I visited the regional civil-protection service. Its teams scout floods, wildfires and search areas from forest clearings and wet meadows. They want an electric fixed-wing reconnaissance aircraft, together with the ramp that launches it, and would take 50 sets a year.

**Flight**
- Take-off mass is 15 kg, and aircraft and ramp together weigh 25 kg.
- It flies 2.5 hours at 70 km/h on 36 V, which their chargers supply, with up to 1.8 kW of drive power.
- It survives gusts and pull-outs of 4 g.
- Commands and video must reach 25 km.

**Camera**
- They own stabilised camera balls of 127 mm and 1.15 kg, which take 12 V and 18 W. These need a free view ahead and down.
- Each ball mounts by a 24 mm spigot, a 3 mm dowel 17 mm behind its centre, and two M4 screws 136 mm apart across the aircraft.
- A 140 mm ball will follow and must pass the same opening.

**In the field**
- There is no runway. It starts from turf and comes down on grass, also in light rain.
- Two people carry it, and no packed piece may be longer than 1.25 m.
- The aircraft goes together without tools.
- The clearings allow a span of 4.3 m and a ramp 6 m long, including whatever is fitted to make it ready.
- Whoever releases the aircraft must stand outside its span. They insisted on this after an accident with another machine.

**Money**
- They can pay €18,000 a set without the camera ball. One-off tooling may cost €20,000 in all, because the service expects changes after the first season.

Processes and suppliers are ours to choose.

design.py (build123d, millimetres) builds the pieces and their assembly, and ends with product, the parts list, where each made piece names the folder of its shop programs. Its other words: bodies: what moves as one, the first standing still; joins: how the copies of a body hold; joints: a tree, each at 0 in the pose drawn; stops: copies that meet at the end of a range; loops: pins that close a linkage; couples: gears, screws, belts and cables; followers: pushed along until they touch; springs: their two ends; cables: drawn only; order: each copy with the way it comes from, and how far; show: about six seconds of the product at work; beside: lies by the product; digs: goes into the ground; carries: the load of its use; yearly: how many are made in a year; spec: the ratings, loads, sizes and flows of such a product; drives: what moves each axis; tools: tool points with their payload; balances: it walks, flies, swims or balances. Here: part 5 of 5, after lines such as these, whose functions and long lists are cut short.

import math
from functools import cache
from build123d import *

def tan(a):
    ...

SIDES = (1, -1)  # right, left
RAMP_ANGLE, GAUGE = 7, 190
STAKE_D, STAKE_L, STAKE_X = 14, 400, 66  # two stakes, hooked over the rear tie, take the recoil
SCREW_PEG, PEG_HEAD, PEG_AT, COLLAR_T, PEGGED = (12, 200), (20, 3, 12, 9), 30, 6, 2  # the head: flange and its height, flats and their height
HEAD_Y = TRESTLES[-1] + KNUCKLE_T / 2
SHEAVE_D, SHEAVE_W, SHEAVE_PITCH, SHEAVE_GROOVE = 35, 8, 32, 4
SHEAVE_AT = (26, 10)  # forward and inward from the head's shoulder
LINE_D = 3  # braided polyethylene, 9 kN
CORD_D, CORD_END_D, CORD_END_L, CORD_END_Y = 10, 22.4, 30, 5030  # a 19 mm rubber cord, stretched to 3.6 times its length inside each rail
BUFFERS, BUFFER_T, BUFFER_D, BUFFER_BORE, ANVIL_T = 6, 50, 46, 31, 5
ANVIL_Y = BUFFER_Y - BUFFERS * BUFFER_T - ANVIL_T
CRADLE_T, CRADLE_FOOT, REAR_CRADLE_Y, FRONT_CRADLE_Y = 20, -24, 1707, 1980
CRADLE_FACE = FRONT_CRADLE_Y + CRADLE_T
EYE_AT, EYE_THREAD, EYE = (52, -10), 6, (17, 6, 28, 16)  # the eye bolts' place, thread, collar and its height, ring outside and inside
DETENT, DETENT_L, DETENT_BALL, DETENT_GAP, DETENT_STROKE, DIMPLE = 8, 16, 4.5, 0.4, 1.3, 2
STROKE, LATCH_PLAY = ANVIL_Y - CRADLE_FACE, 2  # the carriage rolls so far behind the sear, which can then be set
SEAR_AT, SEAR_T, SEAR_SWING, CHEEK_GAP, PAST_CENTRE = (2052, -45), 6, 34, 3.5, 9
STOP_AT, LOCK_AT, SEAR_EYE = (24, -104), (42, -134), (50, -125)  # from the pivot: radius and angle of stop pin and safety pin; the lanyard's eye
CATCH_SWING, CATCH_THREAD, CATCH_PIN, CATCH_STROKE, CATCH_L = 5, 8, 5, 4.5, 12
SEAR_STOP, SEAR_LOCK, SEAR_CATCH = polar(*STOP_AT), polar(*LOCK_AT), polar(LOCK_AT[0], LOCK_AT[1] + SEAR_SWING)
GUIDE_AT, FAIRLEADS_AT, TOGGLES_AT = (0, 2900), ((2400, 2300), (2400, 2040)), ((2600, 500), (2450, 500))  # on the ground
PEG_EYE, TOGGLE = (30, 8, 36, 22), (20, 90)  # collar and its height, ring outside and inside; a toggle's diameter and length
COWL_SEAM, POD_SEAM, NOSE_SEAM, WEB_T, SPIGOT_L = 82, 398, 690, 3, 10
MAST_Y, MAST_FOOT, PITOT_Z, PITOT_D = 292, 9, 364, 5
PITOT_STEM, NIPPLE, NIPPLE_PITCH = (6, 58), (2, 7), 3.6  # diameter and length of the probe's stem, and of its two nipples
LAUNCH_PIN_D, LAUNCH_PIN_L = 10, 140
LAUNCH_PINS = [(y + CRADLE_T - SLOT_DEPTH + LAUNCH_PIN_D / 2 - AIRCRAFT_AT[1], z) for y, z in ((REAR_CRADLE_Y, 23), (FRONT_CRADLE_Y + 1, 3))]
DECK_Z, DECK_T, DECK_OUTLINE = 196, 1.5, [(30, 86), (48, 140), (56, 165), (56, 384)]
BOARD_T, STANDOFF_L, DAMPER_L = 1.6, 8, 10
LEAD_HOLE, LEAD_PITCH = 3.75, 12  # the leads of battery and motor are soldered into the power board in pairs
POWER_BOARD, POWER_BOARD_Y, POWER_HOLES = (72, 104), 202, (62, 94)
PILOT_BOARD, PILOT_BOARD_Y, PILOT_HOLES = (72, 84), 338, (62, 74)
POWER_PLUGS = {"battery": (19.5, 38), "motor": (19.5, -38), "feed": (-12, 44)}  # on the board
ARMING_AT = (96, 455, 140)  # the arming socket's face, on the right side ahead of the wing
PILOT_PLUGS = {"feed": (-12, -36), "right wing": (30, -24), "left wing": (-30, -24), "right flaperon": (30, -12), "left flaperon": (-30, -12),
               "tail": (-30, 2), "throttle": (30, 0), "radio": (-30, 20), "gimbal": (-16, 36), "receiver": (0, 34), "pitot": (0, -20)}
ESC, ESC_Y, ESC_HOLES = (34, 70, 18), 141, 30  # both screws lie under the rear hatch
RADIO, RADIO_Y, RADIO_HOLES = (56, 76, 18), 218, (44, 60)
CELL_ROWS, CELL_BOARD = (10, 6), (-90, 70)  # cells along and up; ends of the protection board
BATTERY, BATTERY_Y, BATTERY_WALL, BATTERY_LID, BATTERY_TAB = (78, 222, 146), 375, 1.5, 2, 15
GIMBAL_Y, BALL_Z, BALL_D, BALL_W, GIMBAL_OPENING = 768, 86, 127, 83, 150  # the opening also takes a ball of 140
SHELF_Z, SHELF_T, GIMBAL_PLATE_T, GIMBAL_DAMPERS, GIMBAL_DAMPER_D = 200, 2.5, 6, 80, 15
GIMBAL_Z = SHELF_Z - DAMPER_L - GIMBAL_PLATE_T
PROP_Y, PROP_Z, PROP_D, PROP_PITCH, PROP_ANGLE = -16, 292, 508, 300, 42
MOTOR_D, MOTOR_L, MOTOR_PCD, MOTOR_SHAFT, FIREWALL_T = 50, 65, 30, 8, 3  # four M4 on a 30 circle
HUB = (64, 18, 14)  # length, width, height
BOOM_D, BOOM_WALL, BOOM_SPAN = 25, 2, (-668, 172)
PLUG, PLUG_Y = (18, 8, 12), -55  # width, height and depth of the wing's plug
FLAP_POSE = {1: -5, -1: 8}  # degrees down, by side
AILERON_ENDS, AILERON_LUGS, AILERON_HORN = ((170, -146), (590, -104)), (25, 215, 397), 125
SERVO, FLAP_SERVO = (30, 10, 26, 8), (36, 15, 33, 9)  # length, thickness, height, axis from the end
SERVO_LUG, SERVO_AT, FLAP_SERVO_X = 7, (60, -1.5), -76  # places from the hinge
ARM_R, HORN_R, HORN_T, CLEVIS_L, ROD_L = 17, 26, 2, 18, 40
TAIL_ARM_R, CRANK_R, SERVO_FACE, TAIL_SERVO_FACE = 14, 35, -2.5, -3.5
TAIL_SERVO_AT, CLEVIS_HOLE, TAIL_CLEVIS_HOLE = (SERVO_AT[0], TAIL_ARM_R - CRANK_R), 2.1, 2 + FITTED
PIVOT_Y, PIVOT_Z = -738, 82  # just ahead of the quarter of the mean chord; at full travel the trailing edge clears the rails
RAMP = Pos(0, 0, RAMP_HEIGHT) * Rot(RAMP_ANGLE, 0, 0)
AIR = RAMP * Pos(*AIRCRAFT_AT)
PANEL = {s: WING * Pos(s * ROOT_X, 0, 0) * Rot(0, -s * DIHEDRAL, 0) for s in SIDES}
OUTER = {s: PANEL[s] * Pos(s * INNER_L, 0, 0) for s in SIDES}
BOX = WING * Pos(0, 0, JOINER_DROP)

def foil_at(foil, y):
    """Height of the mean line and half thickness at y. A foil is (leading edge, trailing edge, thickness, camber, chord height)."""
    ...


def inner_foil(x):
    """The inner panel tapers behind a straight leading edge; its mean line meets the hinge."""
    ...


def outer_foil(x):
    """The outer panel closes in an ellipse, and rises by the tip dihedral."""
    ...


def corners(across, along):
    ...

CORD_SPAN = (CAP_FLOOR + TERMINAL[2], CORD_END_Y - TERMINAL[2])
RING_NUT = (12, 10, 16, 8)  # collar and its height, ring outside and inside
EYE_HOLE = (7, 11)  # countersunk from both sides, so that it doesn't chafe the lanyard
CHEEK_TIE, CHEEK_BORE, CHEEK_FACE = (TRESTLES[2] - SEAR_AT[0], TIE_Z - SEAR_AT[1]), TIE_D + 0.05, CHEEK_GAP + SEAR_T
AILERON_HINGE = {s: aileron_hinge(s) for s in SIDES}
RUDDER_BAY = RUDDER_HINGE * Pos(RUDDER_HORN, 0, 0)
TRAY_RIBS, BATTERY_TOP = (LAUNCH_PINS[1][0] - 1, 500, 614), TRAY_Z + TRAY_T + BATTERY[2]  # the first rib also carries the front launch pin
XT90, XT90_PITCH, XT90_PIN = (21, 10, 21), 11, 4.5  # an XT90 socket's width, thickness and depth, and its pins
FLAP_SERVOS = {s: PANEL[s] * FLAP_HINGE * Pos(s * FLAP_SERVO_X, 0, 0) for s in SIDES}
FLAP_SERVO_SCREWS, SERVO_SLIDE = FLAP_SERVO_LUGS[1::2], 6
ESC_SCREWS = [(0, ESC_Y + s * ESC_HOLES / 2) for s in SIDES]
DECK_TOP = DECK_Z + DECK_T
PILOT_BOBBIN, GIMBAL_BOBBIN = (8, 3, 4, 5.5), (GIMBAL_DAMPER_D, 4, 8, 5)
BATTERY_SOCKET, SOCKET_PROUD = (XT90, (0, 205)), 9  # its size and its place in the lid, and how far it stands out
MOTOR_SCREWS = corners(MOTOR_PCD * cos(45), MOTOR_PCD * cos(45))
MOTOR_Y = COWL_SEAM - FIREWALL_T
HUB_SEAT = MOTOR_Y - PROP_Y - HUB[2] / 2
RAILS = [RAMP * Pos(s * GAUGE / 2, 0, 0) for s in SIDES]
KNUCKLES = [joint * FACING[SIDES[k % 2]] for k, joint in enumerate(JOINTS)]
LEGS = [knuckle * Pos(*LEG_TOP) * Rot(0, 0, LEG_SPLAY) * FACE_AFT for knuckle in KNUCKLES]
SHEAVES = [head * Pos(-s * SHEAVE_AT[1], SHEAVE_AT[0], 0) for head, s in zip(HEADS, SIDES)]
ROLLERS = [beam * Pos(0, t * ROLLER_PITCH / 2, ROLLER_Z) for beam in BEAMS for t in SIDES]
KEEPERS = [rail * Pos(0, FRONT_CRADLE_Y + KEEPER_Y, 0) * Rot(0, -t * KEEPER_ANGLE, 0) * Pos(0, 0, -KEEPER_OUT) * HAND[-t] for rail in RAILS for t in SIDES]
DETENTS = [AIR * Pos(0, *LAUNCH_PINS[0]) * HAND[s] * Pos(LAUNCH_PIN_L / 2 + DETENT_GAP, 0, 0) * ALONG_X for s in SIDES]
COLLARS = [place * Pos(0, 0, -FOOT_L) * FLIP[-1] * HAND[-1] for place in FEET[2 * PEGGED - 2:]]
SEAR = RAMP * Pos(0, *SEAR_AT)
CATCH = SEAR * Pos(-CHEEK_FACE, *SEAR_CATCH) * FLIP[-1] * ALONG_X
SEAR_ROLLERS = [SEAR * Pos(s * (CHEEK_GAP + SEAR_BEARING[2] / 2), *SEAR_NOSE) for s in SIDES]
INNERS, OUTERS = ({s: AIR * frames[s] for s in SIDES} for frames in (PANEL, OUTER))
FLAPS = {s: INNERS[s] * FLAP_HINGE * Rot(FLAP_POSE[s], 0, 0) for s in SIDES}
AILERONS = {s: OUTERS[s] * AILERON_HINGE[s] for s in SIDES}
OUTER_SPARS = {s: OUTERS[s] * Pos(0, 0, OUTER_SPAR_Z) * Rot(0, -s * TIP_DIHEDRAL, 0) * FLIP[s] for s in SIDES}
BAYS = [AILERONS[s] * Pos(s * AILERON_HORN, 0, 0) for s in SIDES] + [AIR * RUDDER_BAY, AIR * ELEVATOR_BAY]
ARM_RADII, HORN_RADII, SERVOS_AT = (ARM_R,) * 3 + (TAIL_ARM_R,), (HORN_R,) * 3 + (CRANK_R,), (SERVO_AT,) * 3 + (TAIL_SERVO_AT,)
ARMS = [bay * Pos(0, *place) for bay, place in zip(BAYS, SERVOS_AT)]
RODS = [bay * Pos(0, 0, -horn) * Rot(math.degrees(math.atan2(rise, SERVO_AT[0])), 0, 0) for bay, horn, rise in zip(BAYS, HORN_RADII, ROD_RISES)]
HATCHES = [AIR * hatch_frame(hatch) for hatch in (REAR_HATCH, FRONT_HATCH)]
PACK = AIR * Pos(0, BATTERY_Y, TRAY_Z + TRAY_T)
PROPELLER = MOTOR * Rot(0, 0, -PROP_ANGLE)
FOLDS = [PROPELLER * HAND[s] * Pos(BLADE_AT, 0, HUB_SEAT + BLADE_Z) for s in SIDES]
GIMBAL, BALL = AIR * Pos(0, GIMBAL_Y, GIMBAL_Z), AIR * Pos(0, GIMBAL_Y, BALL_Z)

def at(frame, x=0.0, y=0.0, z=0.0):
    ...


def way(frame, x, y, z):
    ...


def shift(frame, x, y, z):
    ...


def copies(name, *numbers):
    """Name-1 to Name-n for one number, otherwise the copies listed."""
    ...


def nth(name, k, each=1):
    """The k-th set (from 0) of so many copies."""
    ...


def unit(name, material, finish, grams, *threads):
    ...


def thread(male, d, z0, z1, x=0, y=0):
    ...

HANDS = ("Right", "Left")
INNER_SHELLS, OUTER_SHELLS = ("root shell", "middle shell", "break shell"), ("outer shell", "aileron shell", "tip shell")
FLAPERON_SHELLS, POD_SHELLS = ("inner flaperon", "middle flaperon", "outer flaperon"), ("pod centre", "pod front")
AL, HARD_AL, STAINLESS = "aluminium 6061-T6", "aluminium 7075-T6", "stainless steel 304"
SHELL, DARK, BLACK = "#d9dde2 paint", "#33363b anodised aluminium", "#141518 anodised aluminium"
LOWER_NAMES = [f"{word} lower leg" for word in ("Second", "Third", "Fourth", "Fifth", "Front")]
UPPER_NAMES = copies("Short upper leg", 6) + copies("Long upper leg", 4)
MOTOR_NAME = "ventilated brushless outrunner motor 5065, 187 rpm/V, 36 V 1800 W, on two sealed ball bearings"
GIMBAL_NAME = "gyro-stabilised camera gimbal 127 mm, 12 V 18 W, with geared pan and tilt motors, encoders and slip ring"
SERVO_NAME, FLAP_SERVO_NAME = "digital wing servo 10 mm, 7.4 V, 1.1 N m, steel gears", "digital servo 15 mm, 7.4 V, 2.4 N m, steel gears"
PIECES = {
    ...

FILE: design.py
    "Motor stator": unit(MOTOR_NAME, AL, "black paint", 240, *(thread(False, 4, 0, 6.5, x, y) for x, y in MOTOR_SCREWS)),
    "Motor rotor": unit(MOTOR_NAME, "steel C45", "black paint", 210, thread(True, MOTOR_SHAFT, HUB_SEAT + HUB[2] + 10, HUB_SEAT + HUB[2] - 1)),
    "Wave washer": unit("light wave spring washer 4.3 x 8 x 0.1, 1.0 high when free, 10 N at 0.5", "stainless spring steel 301", "stainless steel",
                        0.03),
    "Blade": unit("carbon folding propeller blade 20 x 12, 8 mm root", "PA6-GF30", "black plastic", 24),
    "Motor controller": unit("brushless motor controller 12S 80 A with brake and heat sink", AL, "aluminium", 100,
                             *(thread(False, 3, 0, -6, x, y - ESC_Y) for x, y in ESC_SCREWS)),
    "Radio": unit("video and command radio 12 V 10 W, 30 km", AL, BLACK, 140, *(thread(False, 3, 0, -6, x, y) for x, y in corners(*RADIO_HOLES))),
    "Antenna": unit("flat dipole antenna 2.3 GHz", "FR4", "black plastic", 4),
    "Satellite receiver": unit("satellite receiver with compass 5 V 0.5 W", "ABS", "black plastic", 25),
    "Cell block": unit("lithium-ion cell block 10S6P of 21700 cells, 36 V 30 Ah, with protection circuit and thermistor", "ABS", "#2f6fb3 plastic",
                       4300),
    "Battery socket": unit("XT90-S anti-spark socket 90 A", "PA6", "yellow plastic", 8),
    "Battery plug": unit("XT90 plug 90 A", "PA6", "yellow plastic", 7),
    "Arming socket": unit("XT90-S anti-spark arming socket 90 A", "PA6", "yellow plastic", 8),
    "Arming plug": unit("XT90 loop plug 90 A", "PA6", "red plastic", 11),
    "Flaperon servo": unit(FLAP_SERVO_NAME, AL, BLACK, 36), "Flaperon servo output": unit(FLAP_SERVO_NAME, "steel C45", "steel", 2),
    "Servo": unit(SERVO_NAME, AL, BLACK, 24), "Servo arm": unit(SERVO_NAME, AL, "aluminium", 2),
    "Tailplane servo": unit(FLAP_SERVO_NAME, AL, BLACK, 36), "Tailplane servo arm": unit(FLAP_SERVO_NAME, AL, "aluminium", 2),
    "Clevis": unit("clevis M3 for a 2 mm pin", AL, "aluminium", 1, {"male": False, "d": 3, "pitch": 0.5, "from": [0, CLEVIS_L, 0], "to": [0, 9, 0]}),
    "Wing plug": unit("keyed six-pin blind-mate plug 5 A", "PA6", "green plastic", 3),
    "Wing socket": unit("keyed six-pin blind-mate socket 5 A", "PA6", "green plastic", 3),
    "Boom plug": unit("keyed round four-pin plug 5 A", "PA6", "black plastic", 8),
    "Boom receptacle": unit("keyed round four-pin socket 5 A", "PA6", "black plastic", 5),
    "Grommet": unit("oval cable grommet 70 x 13 for 1.5 mm sheet", "rubber", "black rubber", 1),
    "Tail bush": unit("flanged PTFE-lined stainless plain bush 10 x 12 x 8", STAINLESS, "stainless steel", 3),

    **{name: unit(f"rubber bobbin mount {d} x {DAMPER_L}, M{size}", "rubber", "black rubber", grams, thread(True, size, 0, -stud),
                  thread(False, size, DAMPER_L, DAMPER_L - hole))
       for name, (d, size, stud, hole), grams in (("Pilot damper", PILOT_BOBBIN, 1.5), ("Gimbal damper", GIMBAL_BOBBIN, 6))},
    "Gimbal base": unit(GIMBAL_NAME, AL, "dark grey paint", 250),
    "Gimbal yoke": unit(GIMBAL_NAME, AL, "dark grey paint", 290), "Camera ball": unit(GIMBAL_NAME, AL, "dark grey paint", 597),
    "Thermal window": unit(GIMBAL_NAME, "glass", "#3b3550 plastic", 10), "Day window": unit(GIMBAL_NAME, "glass", "clear", 2.7),
    "Pointer window": unit(GIMBAL_NAME, "glass", "clear", 0.3),
}

SURFACES = ("right aileron", "left aileron", "rudder", "tailplane")
SURFACE_PIECES = (["Right aileron-1", "Horn-1"], ["Left aileron-1", "Horn-2"], ["Rudder-1", "Horn-3"],
                  ["Crank-1", "Tail shaft-1", "Drive pin-1", *copies("Tailplane", 2), *copies("Tailplane tip", 2), *copies("Tailplane insert", 2),
                   *copies("Tailplane screw", 2)])
ARM_COPIES = [*copies("Servo arm", 3), "Tailplane servo arm-1"]
SERVO_UNITS = [[case, arm] for case, arm in zip([*copies("Servo", 3), "Tailplane servo-1"], ARM_COPIES)]
AIRFRAME = {"Cowl screw": 4, "Skid screw": 4, "Hatch insert": 4, "Hatch screw": 4, "Standoff": 4, "Deck nut": 4, "Pilot damper": 4, "Board screw": 8,
            "Deck screw": 6, "Pedestal screw": 4, "Firewall screw": 4, "Motor screw": 4, "Shelf insert": 4, "Gimbal damper": 4, "Gimbal screw": 4,
            "Wing screw": 4, "Wing dowel": 4, "Wing plug": 4, "Wing socket": 4, "Cover screw": 6, "Servo": 3, "Servo screw": 6, "Pan screw": 4,
            "Firewall insert": 4,
            **dict.fromkeys(("Launch pin", "Flaperon servo", "Flaperon servo screw", "Antenna", "Inner spar", "Outer spar", "Tip joiner", "Root rib",
                             "End rib", "Outer rib", "Joiner screw", "Bearing outer ring", "Aileron wire", "Tailplane servo screw", "Tail bush",
                             "Grommet", "Gimbal ear screw", "Joiner insert", "Spar plate"), 2),
            **dict.fromkeys(("Nose", "Cowl", "Skid", "Rear skid", "Mast", "Pitot tube", "Rear hatch", "Front hatch", "Rear gasket", "Front gasket",
                             "Boom frame", "Rear spar frame", "Front spar frame", "Joiner box", "Joiner", "Boom socket", "Heat shield", "Boom screw",
                             "Deck", "Power board", "Pilot board", "Motor controller", "Arming socket", "Arming plug", "Radio", "Pedestal",
                             "Satellite receiver", "Tray", "Tray nut", "Battery case", "Cell block", "Battery lid", "Battery socket", "Battery plug",
                             "Battery screw", "Battery knob", "Firewall", "Motor stator", "Gimbal plate", "Gimbal base", "Rudder servo cover", "Boom",
                             "Boom plug", "Boom receptacle", "Fin", "Fin tip", "Tail pan", "Tailplane servo", "Rudder wire",
                             *(f"{hand} {name}" for hand in HANDS for name in (*POD_SHELLS, *INNER_SHELLS, *OUTER_SHELLS, "servo cover"))), 1)}

BODIES = {
    "ramp": copies("Rail", 10),
    "safety pin": ["Safety pin-1"], "catch": ["Catch pin-1"], "sear": ["Sear-1", "Sear axle-1", *copies("Sear inner ring", 2)],
    "carriage": ["Front cradle-1", "Rear cradle-1", "Striker-1", *copies("Striker screw", 2), *copies("Beam", 2), *copies("Rear beam screw", 4),
                 *copies("Front beam screw", 4), *copies("Roller pin", 4), *copies("Keeper pin", 4), *copies("Eye bolt", 4), *copies("Detent", 2)],
    **{f"roller {k + 1}": nth("Roller", k) + nth("Roller bearing", k) for k in range(8)},
    **{f"{hand.lower()} {body}": [f"{name}-{k + 1}" for name in names] for k, hand in enumerate(HANDS)
       for body, names in {"sheave": ("Sheave", "Sheave bearing"), "cord end": ("Cord end", "Front cord terminal", "Ring nut"), "blade": ("Blade",),
                           "sear roller": ("Sear outer ring",), "detent": ("Detent ball",)}.items()},
    "aircraft": [copy for name, count in AIRFRAME.items() for copy in copies(name, count)],
    "propeller": ["Hub-1", "Motor rotor-1", "Hub nut-1", *copies("Wave washer", 2), *copies("Blade bolt", 2), *copies("Blade nut", 2)],
    **{f"{hand.lower()} flaperon": [*(f"{hand} {name}-1" for name in (*FLAPERON_SHELLS, "shoe")), *nth("Shoe shaft", k), *nth("Flaperon wire", k),
                                    *nth("Flaperon insert", k), *nth("Wire lock", k), *nth("Bearing inner ring", k), *nth("Flaperon servo output", k)]
       for k, hand in enumerate(HANDS)},
    **dict(zip(SURFACES, SURFACE_PIECES)),
    **{f"{name} arm": [copy] for name, copy in zip(SURFACES, ARM_COPIES)},
    **{f"{name} rod": nth("Push rod", k) + nth("Clevis", k, 2) + nth("Rod nut", k, 2) + nth("Clevis pin", k, 2) for k, name in enumerate(SURFACES)},
    "gimbal yoke": ["Gimbal yoke-1"], "camera ball": ["Camera ball-1", "Thermal window-1", "Day window-1", "Pointer window-1"],
}


def joins(kind, firsts, seconds):
    """Joins each of the first copies to its second; one second copy serves them all."""
    firsts, seconds = ([names] if isinstance(names, str) else names for names in (firsts, seconds))
    return [[a, seconds[k * len(seconds) // len(firsts)], kind] for k, a in enumerate(firsts)]


def shells(name):
    return [f"{hand} {name}-1" for hand in HANDS]


CENTRE, FRONT = (shells(name) for name in POD_SHELLS)
LOWER_COPIES = [copy for name in LOWER_NAMES for copy in copies(name, 2)]
TIES = ["Rear tie-1", "Tie-1", "Sear tie-1", *copies("Tie", 2, 3, 4)]
STACKS = [nth("Buffer seat", k) + nth("Buffer", k, BUFFERS) + nth("Anvil", k) for k in range(2)]
PEG_COPIES = copies("Screw peg", len(COLLARS))
JOINS = [
    # Ramp and carriage. The legs telescope when their clamps are open; here they stand as set for level ground
    *joins("glue", copies("Sleeve", 10), copies("Rail", 10)), *joins("glue", copies("Knuckle", 12), TIES),
    *joins("glue", copies("Rail lug", 12), copies("Rail cap", 2) + copies("Rail", 10)),
    *joins("glue", copies("Stub leg", 2) + UPPER_NAMES, copies("Knuckle", 12)), *joins("clamp", copies("Leg clamp", 10), UPPER_NAMES),
    *joins("clamp", copies("Leg lock", 10), UPPER_NAMES), *joins("clamp", copies("Leg lock", 10), LOWER_COPIES),
    *joins("press", copies("Rear foot", 2) + copies("Foot", 10), copies("Stub leg", 2) + LOWER_COPIES),
    *joins("press", copies("Sheave pin", 2), copies("Head", 2)), *joins("press", copies("Sheave bearing", 2), copies("Sheave", 2)),
    *joins("press", copies("Head pin", 2), copies("Head", 2)),
    *joins("glue", copies("Rail stop", 2), copies("Rail", 3, 4)), *joins("crimp", copies("Rear cord terminal", 2), copies("Launch cord", 2)),
    *joins("press", copies("Tie pin", 12), copies("Knuckle", 12)), *joins("rests", copies("Stake", 2), TIES[0]),
    *joins("glue", copies("Peg collar", len(COLLARS)), LOWER_COPIES[-len(COLLARS):]), *joins("rests", PEG_COPIES, copies("Peg collar", len(COLLARS))),
    *joins("weld", "Winch yoke-1", "Winch arm-1"), *joins("press", copies("Keeper pin", 4), "Front cradle-1"),
    *(join for k, stack in enumerate(STACKS) for join in joins("glue", stack, nth("Rail", 8 + k) + stack[:-1])),
    *joins("glue", copies("Cheek", 2), "Sear tie-1"),
    *joins("press", copies("Sear pin", 2), "Cheek-1"), *joins("press", copies("Sear pin", 2), "Cheek-2"),
    *joins("glue", "Sear axle-1", "Sear-1"), *joins("press", copies("Sear inner ring", 2), "Sear axle-1"),
    *joins("press", copies("Roller pin", 4), copies("Beam", 2)), *joins("press", copies("Roller bearing", 8), copies("Roller", 8)),
    # Pod
    *joins("glue", *CENTRE), *joins("glue", *FRONT), *joins("glue", FRONT, CENTRE), *joins("glue", copies("Wing socket", 2), CENTRE),
    *joins("glue", copies("Antenna", 2), FRONT),
    *(join for half in CENTRE
      for join in joins("glue", ["Rear gasket-1", "Launch pin-1", "Boom frame-1", "Rear spar frame-1", "Front spar frame-1", "Joiner box-1",
                                 "Boom socket-1", "Deck-1"], half)),
    *(join for half in FRONT for join in joins("glue", ["Nose-1", "Front gasket-1", "Launch pin-2", "Tray-1"], half)),
    *joins("glue", ["Rear spar frame-1", "Front spar frame-1"], "Joiner box-1"),
    *joins("glue", ["Boom frame-1", "Rear spar frame-1", "Front spar frame-1"], "Deck-1"),
    *joins("glue", ["Boom frame-1", "Boom receptacle-1"], "Boom socket-1"), *joins("glue", "Pitot tube-1", "Mast-1"),
    *joins("glue", "Mast-1", "Rear hatch-1"), *joins("glue", "Satellite receiver-1", "Nose-1"),
    *joins("glue", "Arming socket-1", FRONT[0]), *joins("glue", "Battery knob-1", "Battery screw-1"),
    *joins("press", ["Arming plug-1", "Battery plug-1"], ["Arming socket-1", "Battery socket-1"]),  # held by their sprung contacts, and pulled by hand
    *joins("glue", ["Cell block-1", "Battery lid-1"], "Battery case-1"), *joins("glue", "Battery socket-1", "Battery lid-1"),
    # The knurled inserts are melted into their holes, and standoffs and nuts are clinched into the sheet
    *joins("press", copies("Hatch insert", 4), [CENTRE[0], FRONT[0]]), *joins("press", copies("Shelf insert", 4), "Nose-1"),
    *joins("press", copies("Firewall insert", 4), CENTRE), *joins("press", copies("Joiner insert", 2), CENTRE),
    *joins("press", copies("Tailplane insert", 2), copies("Tailplane", 2)), *joins("press", copies("Flaperon insert", 2), shells("outer flaperon")),
    *joins("press", copies("Standoff", 4) + copies("Deck nut", 4), "Deck-1"), *joins("press", "Tray nut-1", "Tray-1"),
    *joins("snap", copies("Grommet", 2), "Deck-1"),
    # Wing
    *joins("glue", copies("Bearing outer ring", 2), CENTRE), *joins("press", copies("Bearing inner ring", 2), copies("Shoe shaft", 2)),
    *joins("glue", shells("shoe"), copies("Shoe shaft", 2)),
    *(join for row in (INNER_SHELLS, OUTER_SHELLS, FLAPERON_SHELLS) for a, b in zip(row, row[1:]) for join in joins("glue", shells(b), shells(a))),
    *(join for piece, row in (("Inner spar", INNER_SHELLS), ("Outer spar", OUTER_SHELLS), ("Root rib", ["root shell"]), ("End rib", ["break shell"]),
                              ("Outer rib", ["outer shell"]), ("Aileron wire", ["outer shell"])) for shell in row
      for join in joins("glue", copies(piece, 2), shells(shell))),
    *joins("glue", copies("Spar plate", 2), copies("Inner spar", 2)),
    *joins("glue", copies("Wing dowel", 4), shells("root shell") + shells("outer shell")),
    *joins("glue", copies("Wing plug", 4), copies("Root rib", 2) + copies("Outer rib", 2)),
    *joins("glue", copies("Wing socket", 3, 4), copies("End rib", 2)),
    *joins("glue", copies("Tip joiner", 2), copies("Outer spar", 2)), *joins("glue", copies("Horn", 3), [*shells("aileron"), "Rudder-1"]),
    # Linkages and tail
    *joins("glue", copies("Tailplane tip", 2), copies("Tailplane", 2)), *joins("glue", "Drive pin-1", "Tailplane-1"),
    *joins("press", copies("Clevis pin", 8), copies("Clevis", 8)), *joins("glue", ["Boom-1", "Rudder wire-1", "Fin tip-1"], "Fin-1"),
    *joins("glue", "Boom plug-1", "Boom-1"),
    *joins("glue", copies("Tail bush", 2), "Fin-1"),
]

X, Y, Z, BACK_X, BACK_Y, BACK_Z = (1, 0, 0), (0, 1, 0), (0, 0, 1), (-1, 0, 0), (0, -1, 0), (0, 0, -1)


def joint(name, kind, on, frame, axis, moves=None, **more):
    return {"name": name, "type": kind, "on": on, "moves": moves or name, "at": at(frame), "axis": way(frame, *axis), **more}


SURFACE_RANGES = ([-20, 15], [-20, 15], [-25, 25], [-20, 20])  # trailing edge down, or to the right, is positive
AXES = [
    joint("safety pin", "slide", "ramp", SEAR * Pos(0, *SEAR_LOCK), X, range=[0, 40], loose=True),
    joint("sear", "hinge", "ramp", SEAR, X, range=[0, SEAR_SWING], after={"safety pin": 40, "launch": -1}, holds_by="hand"),
    joint("catch", "slide", "ramp", CATCH, BACK_Z, range=[0, CATCH_STROKE]),
    joint("launch", "slide", "ramp", RAMP * Pos(0, FRONT_CRADLE_Y, 0), Y, "carriage", range=[-LATCH_PLAY, STROKE],
          after={"safety pin": 40, "sear": SEAR_SWING}, holds_by=["Sear outer ring-1", "Striker-1"]),
    *(joint(f"{hand.lower()} sear roller", "hinge", "sear", place, X) for hand, place in zip(HANDS, SEAR_ROLLERS)),
    *(joint(f"roller {k + 1}", "hinge", "carriage", place, X) for k, place in enumerate(ROLLERS + KEEPERS)),
    *(joint(f"{hand.lower()} detent", "slide", "carriage", place, Z, range=[0, DETENT_STROKE]) for hand, place in zip(HANDS, DETENTS)),
    *(joint(f"{hand.lower()} sheave", "hinge", "ramp", place, Z) for hand, place in zip(HANDS, SHEAVES)),
    *(joint(f"{hand.lower()} cord end", "slide", "ramp", place * Pos(0, CORD_END_Y, 0), BACK_Y, range=[-LATCH_PLAY, STROKE])
      for hand, place in zip(HANDS, RAILS)),
    # The aircraft leaves its slots when the carriage stops at the buffers; with 10 degrees of flap it climbs from there, and flies free
    joint("take-off", "slide", "carriage", AIR * Pos(0, *LAUNCH_PINS[0]), Y, "aircraft", range=[0, 1500], comes_out=True,
          holds_by=["Detent ball-1", "Launch pin-1"]),
    joint("propeller", "hinge", "aircraft", PROPELLER * Pos(0, 0, HUB_SEAT), Z),
    *(joint(f"{hand.lower()} blade", "hinge", "propeller", place, BACK_Y, range=[0, 90], holds_by=nth("Wave washer", k) + nth("Blade", k))
      for k, (hand, place) in enumerate(zip(HANDS, FOLDS))),
    *(joint(f"{hand.lower()} flaperon", "hinge", "aircraft", FLAPS[s], X, range=[-20 - FLAP_POSE[s], 45 - FLAP_POSE[s]])
      for hand, s in zip(HANDS, SIDES)),
    *(joint(name, "hinge", "aircraft", bay, X, range=span) for name, bay, span in zip(SURFACES, BAYS, SURFACE_RANGES)),
    *(joint(f"{name} arm", "hinge", "aircraft", place, X) for name, place in zip(SURFACES, ARMS)),
    *(joint(f"{name} rod", "hinge", name, place, X) for name, place in zip(SURFACES, RODS)),
    joint("pan", "hinge", "aircraft", BALL, Z, "gimbal yoke"),
    joint("tilt", "hinge", "gimbal yoke", BALL, X, "camera ball", range=[-180, 20]),  # 20 up to 100 down, and on to the stow position
]


def drive(name, by, rated, peak, speed):
    return {"joint": name, "by": by, "rated": rated, "peak": peak, "speed": speed, "brake": False}


SMALL_SERVO, LARGE_SERVO = (0.65, 1.1, 520), (1.5, 2.4, 300)  # rated and peak torque, speed
DRIVES = [
    drive("propeller", ["Motor stator-1", "Motor rotor-1"], 2.2, 3.0, 6 * 6000),  # 0.051 N m/A; the propeller takes 2.6 N m, 53 A, at full throttle
    *(drive(f"{hand.lower()} flaperon", nth("Flaperon servo", k) + nth("Flaperon servo output", k), *LARGE_SERVO) for k, hand in enumerate(HANDS)),
    *(drive(name, by, round(rated * horn / arm, 2), round(peak * horn / arm, 2), round(speed * arm / horn))
      for name, by, arm, horn, (rated, peak, speed) in zip(SURFACES, SERVO_UNITS, ARM_RADII, HORN_RADII, [SMALL_SERVO] * 3 + [LARGE_SERVO])),
    drive("pan", ["Gimbal base-1", "Gimbal yoke-1"], 0.2, 0.3, 90), drive("tilt", ["Gimbal yoke-1", "Camera ball-1"], 0.12, 0.2, 90),
]


def put(names, frame, direction, travel):
    return {"put": [names] if isinstance(names, str) else names, "from": way(frame, *direction), "travel": travel}


def led(names, frame, *moves):
    """Put in along several straight moves, given from its place outward."""
    return {"put": [names] if isinstance(names, str) else names, "path": [shift(frame, *move) for move in moves]}


def group(name, first, *more):
    return {"group": name, "steps": [{"put": [first] if isinstance(first, str) else first}, *more]}


def trestle(k):
    work = []
    if k == 2:
        work += [put("Sear key-1", RAMP, BACK_Z, 8), put("Cheek-1", RAMP, X, 100), put("Cheek-2", RAMP, BACK_X, 100), put("Sear-1", RAMP, BACK_Z, 60),
                 put([*copies("Sear pin", 2), "Sear axle-1"], RAMP, X, 25), *by_side(ON_RAMP, 12, "Sear inner ring", "Sear outer ring"),
                 put(["Catch-1", "Catch pin-1"], RAMP, BACK_X, 12), put("Safety pin-1", RAMP, X, 35)]
    for n in (2 * k, 2 * k + 1):
        work += [put(nth("Knuckle", n), KNUCKLES[n], X, 25), put(nth("Tie pin", n), RAMP, Y, 30)]
        if k:
            work += [put(UPPER_NAMES[n - 2], LEGS[n], Z, 35), put(nth("Leg clamp", n - 2), LEGS[n], Z, 75),
                     put(nth("Leg lock", n - 2), LEGS[n], Z, 15), put(LOWER_COPIES[n - 2], LEGS[n], Z, 110)]
            work += [put(nth("Peg collar", n - 2 * PEGGED), LEGS[n], Z, 35)] * (k >= PEGGED) + [put(nth("Foot", n - 2), LEGS[n], Z, 25)]
        else:
            work += [put(nth("Stub leg", n), LEGS[n], Z, 35), put(nth("Rear foot", n), LEGS[n], Z, 25)]
    return group(f"trestle {k + 1}", TIES[k], *work)


def by_side(frames, travel, *names, axis=X):
    """The right copy from the right, then the left one from the left."""
    return [put([f"{name}-{k + 1}" for name in names], frames[s], (s * axis[0], *axis[1:]), travel) for k, s in enumerate(SIDES)]


ON_RAMP, CENTRED, GROUND = dict.fromkeys(SIDES, RAMP), dict.fromkeys(SIDES, AIR), Location()


def carriage():
    rollers = ROLLERS + KEEPERS
    return group("carriage", copies("Beam", 2),
                 *(group(f"roller {k + 1}", nth("Roller", k), put(nth("Roller bearing", k), place, X, 15)) for k, place in enumerate(rollers)),
                 *(put(f"@roller {k + 1}", RAMP, BACK_Z, 30) for k in range(4)), put(copies("Roller pin", 2), RAMP, X, 30),
                 put(copies("Roller pin", 3, 4), RAMP, BACK_X, 30), put("Rear cradle-1", RAMP, BACK_Y, 20),
                 put(copies("Rear beam screw", 4) + copies("Eye bolt", 3, 4), RAMP, BACK_Y, 40),
                 put("Front cradle-1", RAMP, Y, 20), put(copies("Front beam screw", 4) + copies("Eye bolt", 2), RAMP, Y, 40),
                 *(step for k, place in enumerate(KEEPERS) for step in (put(f"@roller {k + 5}", RAMP, Y, 30), put(nth("Keeper pin", k), place, X, 30))),
                 put("Striker-1", RAMP, Y, 16), put(copies("Striker screw", 2), RAMP, BACK_Y, 35))


def ramp_order():
    order = [trestle(0), {"put": ["@trestle 1"]}]
    for k in range(5):
        order += [put(nth("Sleeve", k, 2), RAMP, Y, 80), put(nth("Rail", k, 2), RAMP, Y, 50)]
        order += [put(copies("Rail cap", 2), RAMP, BACK_Y, 45), put(copies("Rail lug", 2), RAMP, BACK_Z, 8)] * (k == 0)
        order += [put([right, left], RAMP, Y, HEAD_Y - ANVIL_Y) for right, left in zip(*map(reversed, STACKS))] * (k == 4)
        order += [put(nth("Rail lug", k + 1, 2), RAMP, BACK_Z, 8), put(nth("Rail screw", k, 2), RAMP, BACK_Z, 18)]
        order += [put(copies("Rail stop", 2), RAMP, Z, 20), carriage(), put("@carriage", RAMP, Y, 400)] if k == 1 else []
        order += [trestle(k + 1), put(f"@trestle {k + 2}", RAMP, Y, 45)]
    order += [put(copies("Rear cord terminal", 2), RAMP, Y, HEAD_Y + 40), put(copies("Cord nut", 2), RAMP, BACK_Y, 15),
              {"put": copies("Launch cord", 2), "in_place": "threaded"},
              *(put(copies(name, 2), RAMP, Y, 140) for name in ("Front cord terminal", "Cord end", "Ring nut"))]
    for k, hand in enumerate(HANDS):
        name = f"{hand.lower()} head"
        order += [group(name, nth("Head", k), put(nth("Head pin", k), RAMP, Y, 45)), put(f"@{name}", RAMP, Y, 70)]
    order += [put(nth("Rail screw", 5, 2), RAMP, BACK_Z, 18)]
    for k, hand in enumerate(HANDS):
        name = f"{hand.lower()} sheave"
        order += [group(name, nth("Sheave", k), put(nth("Sheave bearing", k), RAMP, Z, 12)), put(f"@{name}", RAMP, Y, 40)]
    return order + [put(copies("Sheave pin", 2), RAMP, Z, 30), put(copies("Stake", 2), GROUND, Z, STAKE_L + 20),
                    *(put(peg, place, Z, SCREW_PEG[1]) for peg, place in zip(PEG_COPIES, COLLARS)),
                    group("winch", "Winch arm-1", put("Winch yoke-1", GROUND, Z, 30), put("Winch-1", GROUND, Z, 20),
                          put(copies("Winch screw", 2), GROUND, BACK_Z, 40)), put("@winch", GROUND, Z, 100),
                    put([*copies("Eye peg", 3), "Toggle-1", "Safety toggle-1"], GROUND, Z, SCREW_PEG[1])]


def rod_steps(k):
    link = RODS[k]
    return [group(f"{SURFACES[k]} rod", nth("Push rod", k),
                  *(put(nth(name, 2 * k + end), link, side, 14) for end, side in enumerate((BACK_Y, Y)) for name in ("Rod nut", "Clevis"))),
            put(f"@{SURFACES[k]} rod", link, BACK_Z, 15), put(nth("Clevis pin", k, 2), link, X, 8)]


def servo_steps(k, cover):
    bay, name = BAYS[k], f"{SURFACES[k]} servo"
    return [group(name, cover, seated_servo(k), put(nth("Servo screw", k, 2), bay, Z, 12)), put(f"@{name}", bay, BACK_Z, 30),
            put(nth("Cover screw", k, 2), bay, BACK_Z, 12), *rod_steps(k)]


def seated_servo(k):
    return put(SERVO_UNITS[k], BAYS[k] if k < 3 else AIR, Z, 30)


def wing_steps(k):
    hand, s = HANDS[k], SIDES[k]
    inner, outer, hinge, out, back = INNERS[s], OUTERS[s], AILERONS[s], (s, 0, 0), (-s, 0, 0)
    return [
        group(f"{hand.lower()} inner panel", nth("Inner spar", k), put(f"{hand} root shell-1", inner, back, 310),
              put(f"{hand} middle shell-1", inner, out, 610), put(f"{hand} break shell-1", inner, out, 310),
              put(nth("Spar plate", k), inner, BACK_Z, 25),
              put(nth("Root rib", k), inner, back, 20), put(nth("Wing dowel", k) + nth("Wing plug", k), inner, back, 30),
              put(nth("End rib", k), inner, out, 10), put(nth("Wing socket", k + 2), inner, out, 20),
              group(f"{hand.lower()} flaperon", f"{hand} inner flaperon-1", *(put(f"{hand} {name}-1", inner, out, 12) for name in FLAPERON_SHELLS[1:])),
              put(f"@{hand.lower()} flaperon", inner, BACK_Y, 30), put(nth("Flaperon wire", k), inner, out, 905),
              put(nth("Flaperon insert", k), FLAPS[s], BACK_Z, 12), put(nth("Wire lock", k), FLAPS[s], BACK_Z, 12)),
        put(f"@{hand.lower()} inner panel", inner, out, 215),
        group(f"{hand.lower()} outer panel", f"{hand} outer shell-1", *(put(f"{hand} {name}-1", outer, out, 20) for name in OUTER_SHELLS[1:]),
              put(nth("Outer spar", k), OUTER_SPARS[s], BACK_X, 675), put(f"{hand} aileron-1", hinge, BACK_Y, 110),
              put(nth("Horn", k), hinge, BACK_Z, 20), put(nth("Aileron wire", k), hinge, back, 620), put(nth("Outer rib", k), outer, back, 20),
              put(nth("Tip joiner", k), OUTER_SPARS[s], BACK_X, 145), put(nth("Wing dowel", k + 2) + nth("Wing plug", k + 2), outer, back, 30),
              *servo_steps(k, f"{hand} servo cover-1")),
        put(f"@{hand.lower()} outer panel", outer, out, 140), put(nth("Wing screw", k, 2), inner, BACK_Z, 25)]


AIRCRAFT_STEPS = [
    # The pod's centre is fitted out through its open front.
    put(CENTRE[1], AIR, BACK_X, 20), put("Boom frame-1", AIR, Y, 240), put("Boom socket-1", AIR, BACK_Y, 110), put("Boom receptacle-1", AIR, Y, 20),
    put("Launch pin-1", AIR, X, LAUNCH_PIN_L), put(copies("Firewall insert", 4), AIR, BACK_Y, 15), put(copies("Joiner insert", 2), AIR * BOX, Z, 15),
    put(copies("Hatch insert", 2), HATCHES[0], Z, 30), put("Rear gasket-1", HATCHES[0], Z, 30), *by_side(INNERS, 20, "Wing socket"),
    group("deck", "Deck-1", put(copies("Grommet", 2), AIR, Z, 8), put(copies("Standoff", 4) + copies("Deck nut", 4), AIR, BACK_Z, 12),
          put("Pedestal-1", AIR, Z, 15), put(copies("Pedestal screw", 4), AIR, BACK_Z, 15), put(["Motor controller-1", "Radio-1"], AIR, BACK_Z, 15),
          put(copies("Deck screw", 6) + copies("Pilot damper", 4), AIR, Z, 12), put(["Power board-1", "Pilot board-1"], AIR, Z, 15),
          put(copies("Board screw", 8), AIR, Z, 12)),
    put("@deck", AIR, Y, 330), put("Rear spar frame-1", AIR, Y, 160), put("Joiner box-1", AIR, X, 245), put("Front spar frame-1", AIR, Y, 145),
    *by_side(INNERS, 95, "Shoe shaft"), *by_side(INNERS, 20, "Bearing inner ring", "Bearing outer ring"),
    *(put(f"{hand} shoe-1", INNERS[s], (s, 0, 0), 15) for hand, s in zip(HANDS, SIDES)),
    *(step for k, s in enumerate(SIDES)
      for step in (led(nth("Flaperon servo", k) + nth("Flaperon servo output", k), INNERS[s], (-s * SERVO_SLIDE, 0, 0), (0, 0, 22), (-s * 16, 60, 0), (0, 0, 90)),
                   put(nth("Flaperon servo screw", k), INNERS[s], Z, 90))),
    # Front, nose and camera ball
    group("pod front", FRONT[0], put(FRONT[1], AIR, BACK_X, 20), put("Launch pin-2", AIR, X, LAUNCH_PIN_L),
          put(copies("Hatch insert", 3, 4), HATCHES[1], Z, 30), put("Front gasket-1", HATCHES[1], Z, 30),
          group("tray", "Tray-1", put("Tray nut-1", AIR, BACK_Z, 8)), led("@tray", AIR, (0, 0, 4), (0, -260, 0)),
          *(led(f"Antenna-{k + 1}", AIR, (0, -60, 0), (-s * 62, 0, 0), (0, 0, 200)) for k, s in enumerate(SIDES)), put("Arming socket-1", AIR, X, 30)),
    put("@pod front", AIR, Y, 40), put(["Skid-1", "Rear skid-1"], AIR, BACK_Z, 30), put(copies("Skid screw", 4), AIR, BACK_Z, 12),
    group("nose", "Nose-1", put("Satellite receiver-1", AIR, BACK_Y, 70), put(copies("Shelf insert", 4), AIR, BACK_Z, 170),
          put(copies("Gimbal damper", 4), AIR, BACK_Z, 170)),
    put("@nose", AIR, Y, 20),
    put("Gimbal plate-1", AIR, BACK_Z, 170), put(copies("Gimbal screw", 4), AIR, BACK_Z, 170),
    put(["Gimbal base-1", "Gimbal yoke-1", "Camera ball-1", "Thermal window-1", "Day window-1", "Pointer window-1"], AIR, BACK_Z, 180),
    put(copies("Gimbal ear screw", 2), AIR, BACK_Z, 170),
    # Motor and cowl
    group("motor", "Firewall-1", put(["Motor stator-1", "Motor rotor-1"], AIR, BACK_Y, 15), put(copies("Motor screw", 4), AIR, Y, 12)),
    put("Heat shield-1", AIR, BACK_Y, 15), put("@motor", AIR, BACK_Y, 40), put(copies("Firewall screw", 4), AIR, BACK_Y, 70), put("Cowl-1", AIR, BACK_Y, 130),
    put(copies("Cowl screw", 2), AIR, X, 30), put(copies("Cowl screw", 3, 4), AIR, BACK_X, 30),
    # Tail and propeller
    group("tail", "Fin-1", put("Fin tip-1", AIR, Z, 15),
          group("tailplane servo", "Tail pan-1", seated_servo(3), put(copies("Tailplane servo screw", 2), AIR, Z, 12), put("Crank-1", AIR, Z, 15),
                *rod_steps(3)), put("@tailplane servo", AIR, BACK_Z, 120), put(copies("Pan screw", 4), AIR, BACK_Z, 30),
          *by_side(CENTRED, 12, "Tail bush"), put("Tail shaft-1", AIR, X, 200), put("Rudder-1", AIR, BACK_Y, 120),
          put("Horn-3", AIR, X, 20), put("Rudder wire-1", AIR, BACK_Z, 350), *servo_steps(2, "Rudder servo cover-1"), put("Boom-1", AIR, Y, 110),
          put("Boom plug-1", AIR, Y, 20), group("right tailplane", "Tailplane-1", put("Drive pin-1", AIR, BACK_X, 40)),
          put("@right tailplane", AIR, X, 160), put("Tailplane-2", AIR, BACK_X, 160), *by_side(CENTRED, 15, "Tailplane tip"),
          put(copies("Tailplane insert", 2), AIR, Z, 12), put(copies("Tailplane screw", 2), AIR, Z, 15)),
    put("@tail", AIR, BACK_Y, 180), put("Boom screw-1", AIR, BACK_X, 45),
    group("propeller", "Hub-1",
          *(step for k, fold in enumerate(FOLDS)
            for step in (put(nth("Blade", k), fold, Z, 15), put(nth("Wave washer", k), fold, Z, 15), put(nth("Blade bolt", k), fold, Y, 30),
                         put(nth("Blade nut", k), fold, BACK_Y, 12)))),
    put("@propeller", AIR, BACK_Y, 35), put("Hub nut-1", AIR, BACK_Y, 15),
    # Wing, battery and hatches
    put("Joiner-1", AIR, X, 450), put(copies("Joiner screw", 2), AIR * BOX, Z, 20), *wing_steps(0), *wing_steps(1),
    group("battery", "Battery case-1", put("Cell block-1", AIR, Z, 150), put("Battery lid-1", AIR, Z, 12), put("Battery socket-1", AIR, Z, 12)),
    led("@battery", AIR, (0, 50.5, 0), (0, 0, 290)), group("battery screw", "Battery screw-1", put("Battery knob-1", AIR, Z, 15)),
    put("@battery screw", AIR, Z, 270), put("Battery plug-1", AIR, Z, 120),
    group("rear hatch", "Rear hatch-1", put("Mast-1", AIR, Z, 15), put("Pitot tube-1", AIR, Z, 75)),
    *(step for k, lid in enumerate(("@rear hatch", "Front hatch-1"))
      for step in (put(lid, HATCHES[k], Z, 30), put(nth("Hatch screw", k, 2), HATCHES[k], Z, 30))),
    put("Arming plug-1", AIR, X, 20),
]
# The ball plungers are set once, against the ends of the launch pin.
ORDER = [*ramp_order(), group("aircraft", CENTRE[0], *AIRCRAFT_STEPS), led("@aircraft", AIR, (0, 30, 0), (0, 0, 150)),
         *by_side(ON_RAMP, 75, "Detent", "Detent ball")]


def cable(d, finish, frame, *points, on="aircraft", start=None, end=None, bend=None):
    """Straight runs between corners, each rounded to a little over three diameters; start and end name the bodies of its ends."""
    points = [Vector(p) for p in points]
    runs = [(b - a).normalized() for a, b in zip(points, points[1:])]
    marks = [(start or on, points[0], runs[0])]
    for corner, a, b in zip(points[1:], runs, runs[1:]):
        reach = bend or max(3.2 * d * tan(a.get_angle(b) / 2), d)
        marks += [(on, corner - a * reach, a), (on, corner + b * reach, b)]
    marks.append((end or on, points[-1], runs[-1]))
    return {"d": d, "finish": finish, "through": [[body, at(frame, *p), way(frame, *run)] for body, p, run in marks]}


def spot(frame, x=0.0, y=0.0, z=0.0):
    return (frame * Pos(x, y, z)).position


def from_power(name, up, pole=0):
    """A plug or a soldered lead on the power board, and the corner above it."""
    x, y = POWER_PLUGS[name]
    return [(x + pole * LEAD_PITCH / 2, POWER_BOARD_Y + y, z) for z in (DECK_Z + STANDOFF_L + BOARD_T, up)]


def from_pilot(name, up=221, lane=None):
    """A plug on the autopilot, the corner above it and, if it runs aft beside the board, its way into that lane."""
    x, y = PILOT_PLUGS[name]
    return [(x, PILOT_BOARD_Y + y, z) for z in (DECK_TOP + DAMPER_L + BOARD_T, up)] + ([(lane, PILOT_BOARD_Y + y - 26, up)] if lane else [])


def to_arming(pole, x, z):
    """Under the deck, through the frames' windows and beside the battery, to a pole of the arming socket."""
    face, y, height = ARMING_AT
    return [(x - 20, 230, z), (x, 300, z), (x, y + pole * XT90_PITCH / 2, height), (face - XT90[2], y + pole * XT90_PITCH / 2, height)]


def wing_leads(hand, s):
    """From the autopilot to the flaperon's servo, and through both wing joints to the aileron's servo."""
    root, tip, depth = foil_at(inner_foil(0), PLUG_Y)[0], foil_at(outer_foil(0), PLUG_Y)[0], PLUG[2]
    bay = OUTER[s] * AILERON_HINGE[s] * Pos(s * AILERON_HORN, 0, 0)
    return [cable(2.5, LEAD, AIR, *from_pilot(f"{hand} flaperon", lane=s * 42), (s * 42, 200, 221), spot(FLAP_SERVOS[s], -s * 6, 45),
                  spot(FLAP_SERVOS[s], -s * 6, FLAP_SERVO[0] - FLAP_SERVO[3])),
            cable(2.5, LEAD, AIR, *from_pilot(f"{hand} wing", lane=s * 38), (s * 38, 250, 232), spot(PANEL[s], -s * 45, PLUG_Y, root),
                  spot(PANEL[s], -s * depth, PLUG_Y, root)),
            cable(2.5, LEAD, AIR, spot(PANEL[s], s * depth, PLUG_Y, root), spot(OUTER[s], -s * depth, PLUG_Y, tip)),
            cable(2.5, LEAD, AIR, spot(OUTER[s], s * depth, PLUG_Y, tip), spot(bay, s * (SERVO_FACE - SERVO[2]), SERVO_AT[0] + 18, SERVO_AT[1]))]


def launch_line(hand, rail, s):
    """From a cord's ring nut round the sheave, and back to a loop through the front cradle's eye."""
    turn, back = HEAD_Y + SHEAVE_AT[0] + SHEAVE_PITCH / 2, -s * (SHEAVE_AT[1] + SHEAVE_PITCH / 2)
    x, y, z = s * (EYE_AT[0] - GAUGE / 2), CRADLE_FACE + EYE[1] + EYE[3] - LINE_D / 2, EYE_AT[1]
    line = cable(LINE_D, "black rubber", rail, (0, CORD_END_Y + CORD_END_L + RING_NUT[1] + (RING_NUT[2] + RING_NUT[3]) / 2, 0),
                 (back + s * SHEAVE_PITCH, HEAD_Y - 10, 0), (back + s * SHEAVE_PITCH, turn, 0), (back, turn, 0), (back, HEAD_Y - 15, 0),
                 (x, y + 60, z), on="ramp", start=f"{hand} cord end", end="carriage", bend=SHEAVE_PITCH / 2 - 0.5)
    loop = [((x + 9, y + 9), (0, -1)), ((x, y), (-1, 0)), ((x - 9, y + 9), (0, 1)), ((x, y + 60), (0, 1))]
    line["through"] += [["carriage", at(rail, *point, z), way(rail, *run, 0)] for point, run in loop]
    return line


def pull_line(body, start, eyes, toggle):
    """From a piece of the release through eye pegs, and along the ground to a toggle."""
    (x, y), high = toggle, PEG_EYE[1] + PEG_EYE[3] / 2 + 0.5
    return cable(LINE_D, "black rubber", GROUND, start, *((u + s * 14, v, high) for u, v in eyes for s in SIDES[::-1]), (x, y + 100, LINE_D / 2),
                 (x, y + TOGGLE[0] / 2, TOGGLE[0] / 2), on="ramp", start=body)


# Supply rails
#   36 V: cell block, with protection and thermistor > battery plug > power board's shunt, where it divides:
#     53 A: motor fuse (70 A) > anti-spark arming socket, on the pod's side ahead of the wing > motor controller (80 A).
#     4 A: avionics fuse (10 A) > converters. A blown motor fuse or a pulled arming plug leaves autopilot, servos and radio on.
#   7.4 V, 5 A for the two flaperon servos (4.6 A stalled); 7.4 V, 5 A (limit 6.8 A) for the other four (3.6 A rated, 5.9 A all stalled);
#   12 V, 3 A for gimbal and radio; 5 V, 1 A for the autopilot: step-down converters on the power board > feed cable > pilot board.
# Drives and sensors, on keyed plugs of the pilot board
#   Propeller motor: three phase wires from the motor controller, which also brakes it; throttle lead.
#   Flaperon servos: one lead each. Aileron servos: one lead each, through the plugs of both wing joints. Left and right are keyed differently.
#   Tailplane and rudder servos: the tail lead, through the boom's plug. Each servo holds its own driver and position sensor.
#   Gimbal, with its own drivers, encoders and slip ring: gimbal cable (12 V, commands, video). Radio: radio cable, and two coaxial leads to the antennas.
#   Satellite receiver: 5 V and serial lead. Attitude and pressure sensors: on the pilot board.
#   Airspeed sensor: a hose from each nipple of the pitot-static probe. They are long enough to lay the hatch aside, and are drawn taut
LEAD, POLES = "black rubber", {1: "red rubber", -1: "black rubber"}
UNDER_DECK, SOCKET_Y, PLUG_TOP = DECK_Z - 9, BATTERY_Y + BATTERY_SOCKET[1][1], BATTERY_TOP + SOCKET_PROUD + BATTERY_SOCKET[0][2]
BESIDE_BATTERY = [(-55, 412), (-55, 660), (-26, 702)]  # the leads to the nose are tied aside, so that the battery lifts out
BOOM_LEAD_Z = 7  # the tail's leads leave their plug at its top, and so pass over the boom's screw

ELEVATOR_LEAD_END = (1.5, PIVOT_Y + TAIL_SERVO_AT[1] + FLAP_SERVO[0] - FLAP_SERVO[3], PIVOT_Z - TAIL_SERVO_AT[0])
CABLES = [
    *(cable(4.5, POLES[s], PACK, (s * XT90_PITCH / 2, BATTERY[1] / 2 + CELL_BOARD[1], BATTERY[2] - 10.5),
            (s * XT90_PITCH / 2, BATTERY_SOCKET[1][1] - BATTERY_SOCKET[0][1] / 2, BATTERY[2] - 9)) for s in SIDES),
    *(cable(4.5, POLES[s], AIR, (s * XT90_PITCH / 2, SOCKET_Y, PLUG_TOP), (s * XT90_PITCH / 2, SOCKET_Y, PLUG_TOP + 17),
            (POWER_PLUGS["battery"][0] + s * LEAD_PITCH / 2, 420, 228), *from_power("battery", 228, s)[::-1]) for s in SIDES),
    cable(4, POLES[-1], AIR, *from_power("motor", 224, -1), (51, 128, 224), (51, 128, UNDER_DECK - 4), (ESC[0] / 2, 128, UNDER_DECK - 2)),
    cable(4, POLES[1], AIR, *from_power("motor", 224, 1), (45, 192, 224), (45, 192, 172), *to_arming(1, 50, 152)),
    cable(4, POLES[1], AIR, (ESC[0] / 2, 136, UNDER_DECK - 2), (33, 136, UNDER_DECK - 2), (33, 160, 165), *to_arming(-1, 55, 146)),
    *(cable(3, LEAD, AIR, (x, ESC_Y - ESC[1] / 2, UNDER_DECK), (x, MOTOR_Y - 4.5, UNDER_DECK), (x, MOTOR_Y - 4.5, PROP_Z - 23.8))
      for x in (-3.5, 0, 3.5)),
    cable(5, LEAD, AIR, *from_power("feed", 227), *from_pilot("feed", 227)[::-1]),
    cable(2, LEAD, AIR, *from_pilot("throttle", lane=46), (46, 204, 221), (46, 204, UNDER_DECK), (33, 186, UNDER_DECK), (33, 156, UNDER_DECK),
          (ESC[0] / 2, 156, UNDER_DECK)),
    *wing_leads("right", 1), *wing_leads("left", -1),
    cable(3.5, LEAD, AIR, *from_pilot("tail", lane=-46), (-46, 205, 221), (-46, 205, 150), (0, 215, 70), (0, 215, 0), (0, BOOM_SPAN[1] + 12, 0)),
    cable(2.5, LEAD, AIR, (1.5, BOOM_SPAN[1] - 14, BOOM_LEAD_Z), (1.5, BOOM_SPAN[0], BOOM_LEAD_Z), (1.5, -696, 16), ELEVATOR_LEAD_END),
    cable(2.5, LEAD, AIR, (-1.5, BOOM_SPAN[1] - 14, BOOM_LEAD_Z), (-1.5, BOOM_SPAN[0], BOOM_LEAD_Z), (-1.5, -697, 16), (-1.5, -702, 100), (1.5, -772, 125),
          spot(RUDDER_BAY, SERVO_FACE - SERVO[2], SERVO_AT[0] + 17, SERVO_AT[1])),
    cable(3, LEAD, AIR, *from_pilot("radio", lane=-50), (-49, 232, 221), (-49, 232, UNDER_DECK), (-RADIO[0] / 2, 232, UNDER_DECK)),
    *(cable(2, "grey rubber", AIR, (s * RADIO[0] / 2, 246, UNDER_DECK), (s * 48, 246, UNDER_DECK), (s * 54, 248, 162),
            (s * 62, NOSE_SEAM - WEB_T - 1.5, 160)) for s in SIDES),
    cable(4, LEAD, AIR, *from_pilot("gimbal", 223), *((x, y, 223) for x, y in BESIDE_BATTERY), (0, GIMBAL_Y, 223),
          (0, GIMBAL_Y, GIMBAL_Z + GIMBAL_PLATE_T + 8)),
    cable(2.5, LEAD, AIR, *from_pilot("receiver", 218), *((x, y, 218) for x, y in BESIDE_BATTERY[:2]), (-30, 696, SHELF_Z + 11),
          (-30, GIMBAL_Y - 50, SHELF_Z + 9), (-20, GIMBAL_Y - 50, SHELF_Z + 9)),
    *(cable(3, "clear", AIR, (0, MAST_Y + s * NIPPLE_PITCH / 2, PITOT_Z - PITOT_STEM[1] - 1), (0, MAST_Y + s * NIPPLE_PITCH / 2, 270),
            *((x, y + s * NIPPLE_PITCH / 2, z) for x, y, z in from_pilot("pitot", 245)[::-1])) for s in SIDES),
    *(launch_line(hand.lower(), rail, s) for hand, rail, s in zip(HANDS, RAILS, SIDES)),
    pull_line("sear", spot(SEAR, 0, SEAR_EYE[0] + EYE_HOLE[0] / 2, SEAR_EYE[1]), (GUIDE_AT, FAIRLEADS_AT[0]), TOGGLES_AT[0]),
    pull_line("safety pin", spot(SEAR, CHEEK_FACE + 22.5, *SEAR_LOCK), FAIRLEADS_AT[1:], TOGGLES_AT[1]),
]

product = {
    "name": "Fixed-wing reconnaissance mini UAV on its launch ramp",
    "yearly": 50,
    "pieces": PIECES,
    "bodies": BODIES,
    "joins": JOINS,
    "joints": AXES,
    "stops": [{"joint": "launch", "at": -LATCH_PLAY, "between": ["Rear cradle-1", "Rail stop-1"]},
              {"joint": "launch", "at": STROKE, "between": ["Front cradle-1", STACKS[0][-1]]},
              *({"joint": "sear", "at": end, "between": ["Sear-1", "Sear pin-2"]} for end in (0, SEAR_SWING)),
              {"joint": "take-off", "at": 0, "between": ["Launch pin-1", "Rear cradle-1"]},
              *({"joint": f"{hand.lower()} blade", "at": end, "between": nth("Blade", k) + ["Hub-1"]} for k, hand in enumerate(HANDS)
                for end in (0, 90))],
    "loops": [{"between": [f"{name} rod", f"{name} arm"], "at": at(arm, z=-radius), "axis": way(arm, *X)}
              for name, arm, radius in zip(SURFACES, ARMS, ARM_RADII)],
    "couples": [*({"follows": f"{hand.lower()} cord end", "drive": "launch", "ratio": 1, "cable": True} for hand in HANDS),
                *({"follows": f"roller {k + 1}", "drive": "launch", "between": nth("Roller", k) + [f"Rail-{3 + k // 2}"], "friction": True}
                  for k in range(4))],
    "springs": [{"copy": f"Launch cord-{k + 1}", "from": ["ramp", at(place, y=CORD_SPAN[0])],
                 "to": [f"{hand.lower()} cord end", at(place, y=CORD_SPAN[1])]}
                for k, (hand, place) in enumerate(zip(HANDS, RAILS))],
    "followers": [{"joint": "catch", "between": ["Catch pin-1", "Sear-1"], "toward": 1},
                  *({"joint": f"{hand.lower()} detent", "between": nth("Detent ball", k) + ["Launch pin-1"], "toward": -1} for k, hand in enumerate(HANDS))],
    "digs": copies("Stake", 2) + PEG_COPIES + copies("Eye peg", 3),
    "beside": ["Winch arm-1", "Winch yoke-1", "Winch-1", *copies("Eye peg", 3), "Toggle-1", "Safety toggle-1"],
    "drives": DRIVES,
    "tools": [{"on": "Gimbal plate-1", "at": at(BALL), "payload_kg": 1.5}],
    "balances": True,
    "cables": CABLES,
    "order": ORDER,
    "show": [{"move": {"right flaperon": 30, "left flaperon": -25, "right aileron": 15, "left aileron": -20, "tailplane": -20, "rudder": 25,
                       "pan": 90, "tilt": -60}, "seconds": 1},
             {"move": {"right flaperon": 15, "left flaperon": 2, "right aileron": -20, "left aileron": 15, "tailplane": 15, "rudder": -25, "pan": -90,
                       "tilt": -20}, "seconds": 1},
             {"move": {"right aileron": 0, "left aileron": 0, "tailplane": 0, "rudder": 0, "pan": 0, "safety pin": 40}, "seconds": 0.7},
             {"move": {"launch": -0.5}, "seconds": 0.1}, {"move": {"sear": SEAR_SWING}, "seconds": 0.3}, {"move": {"launch": STROKE}, "seconds": 1.5},
             {"move": {"take-off": 1500, "propeller": 1800, "tilt": -70}, "seconds": 1.5, "steady": True}],
    "carries": [{"on": ["Rear cradle-1", "Front cradle-1"], "newtons": 150}],
    "spec": {"grams": 25000, "size": [3900, None, None], "volts": 36, "watts": 1800,
             "loads": [{"joint": "launch", "newtons": 1480},
                       *({"on": "Rear cradle-1", "newtons": 660, "way": way(RAMP, *BACK_Y), "at": at(AIR, s * (LAUNCH_PIN_L / 2 - 5), *LAUNCH_PINS[0])} for s in SIDES)]},
}
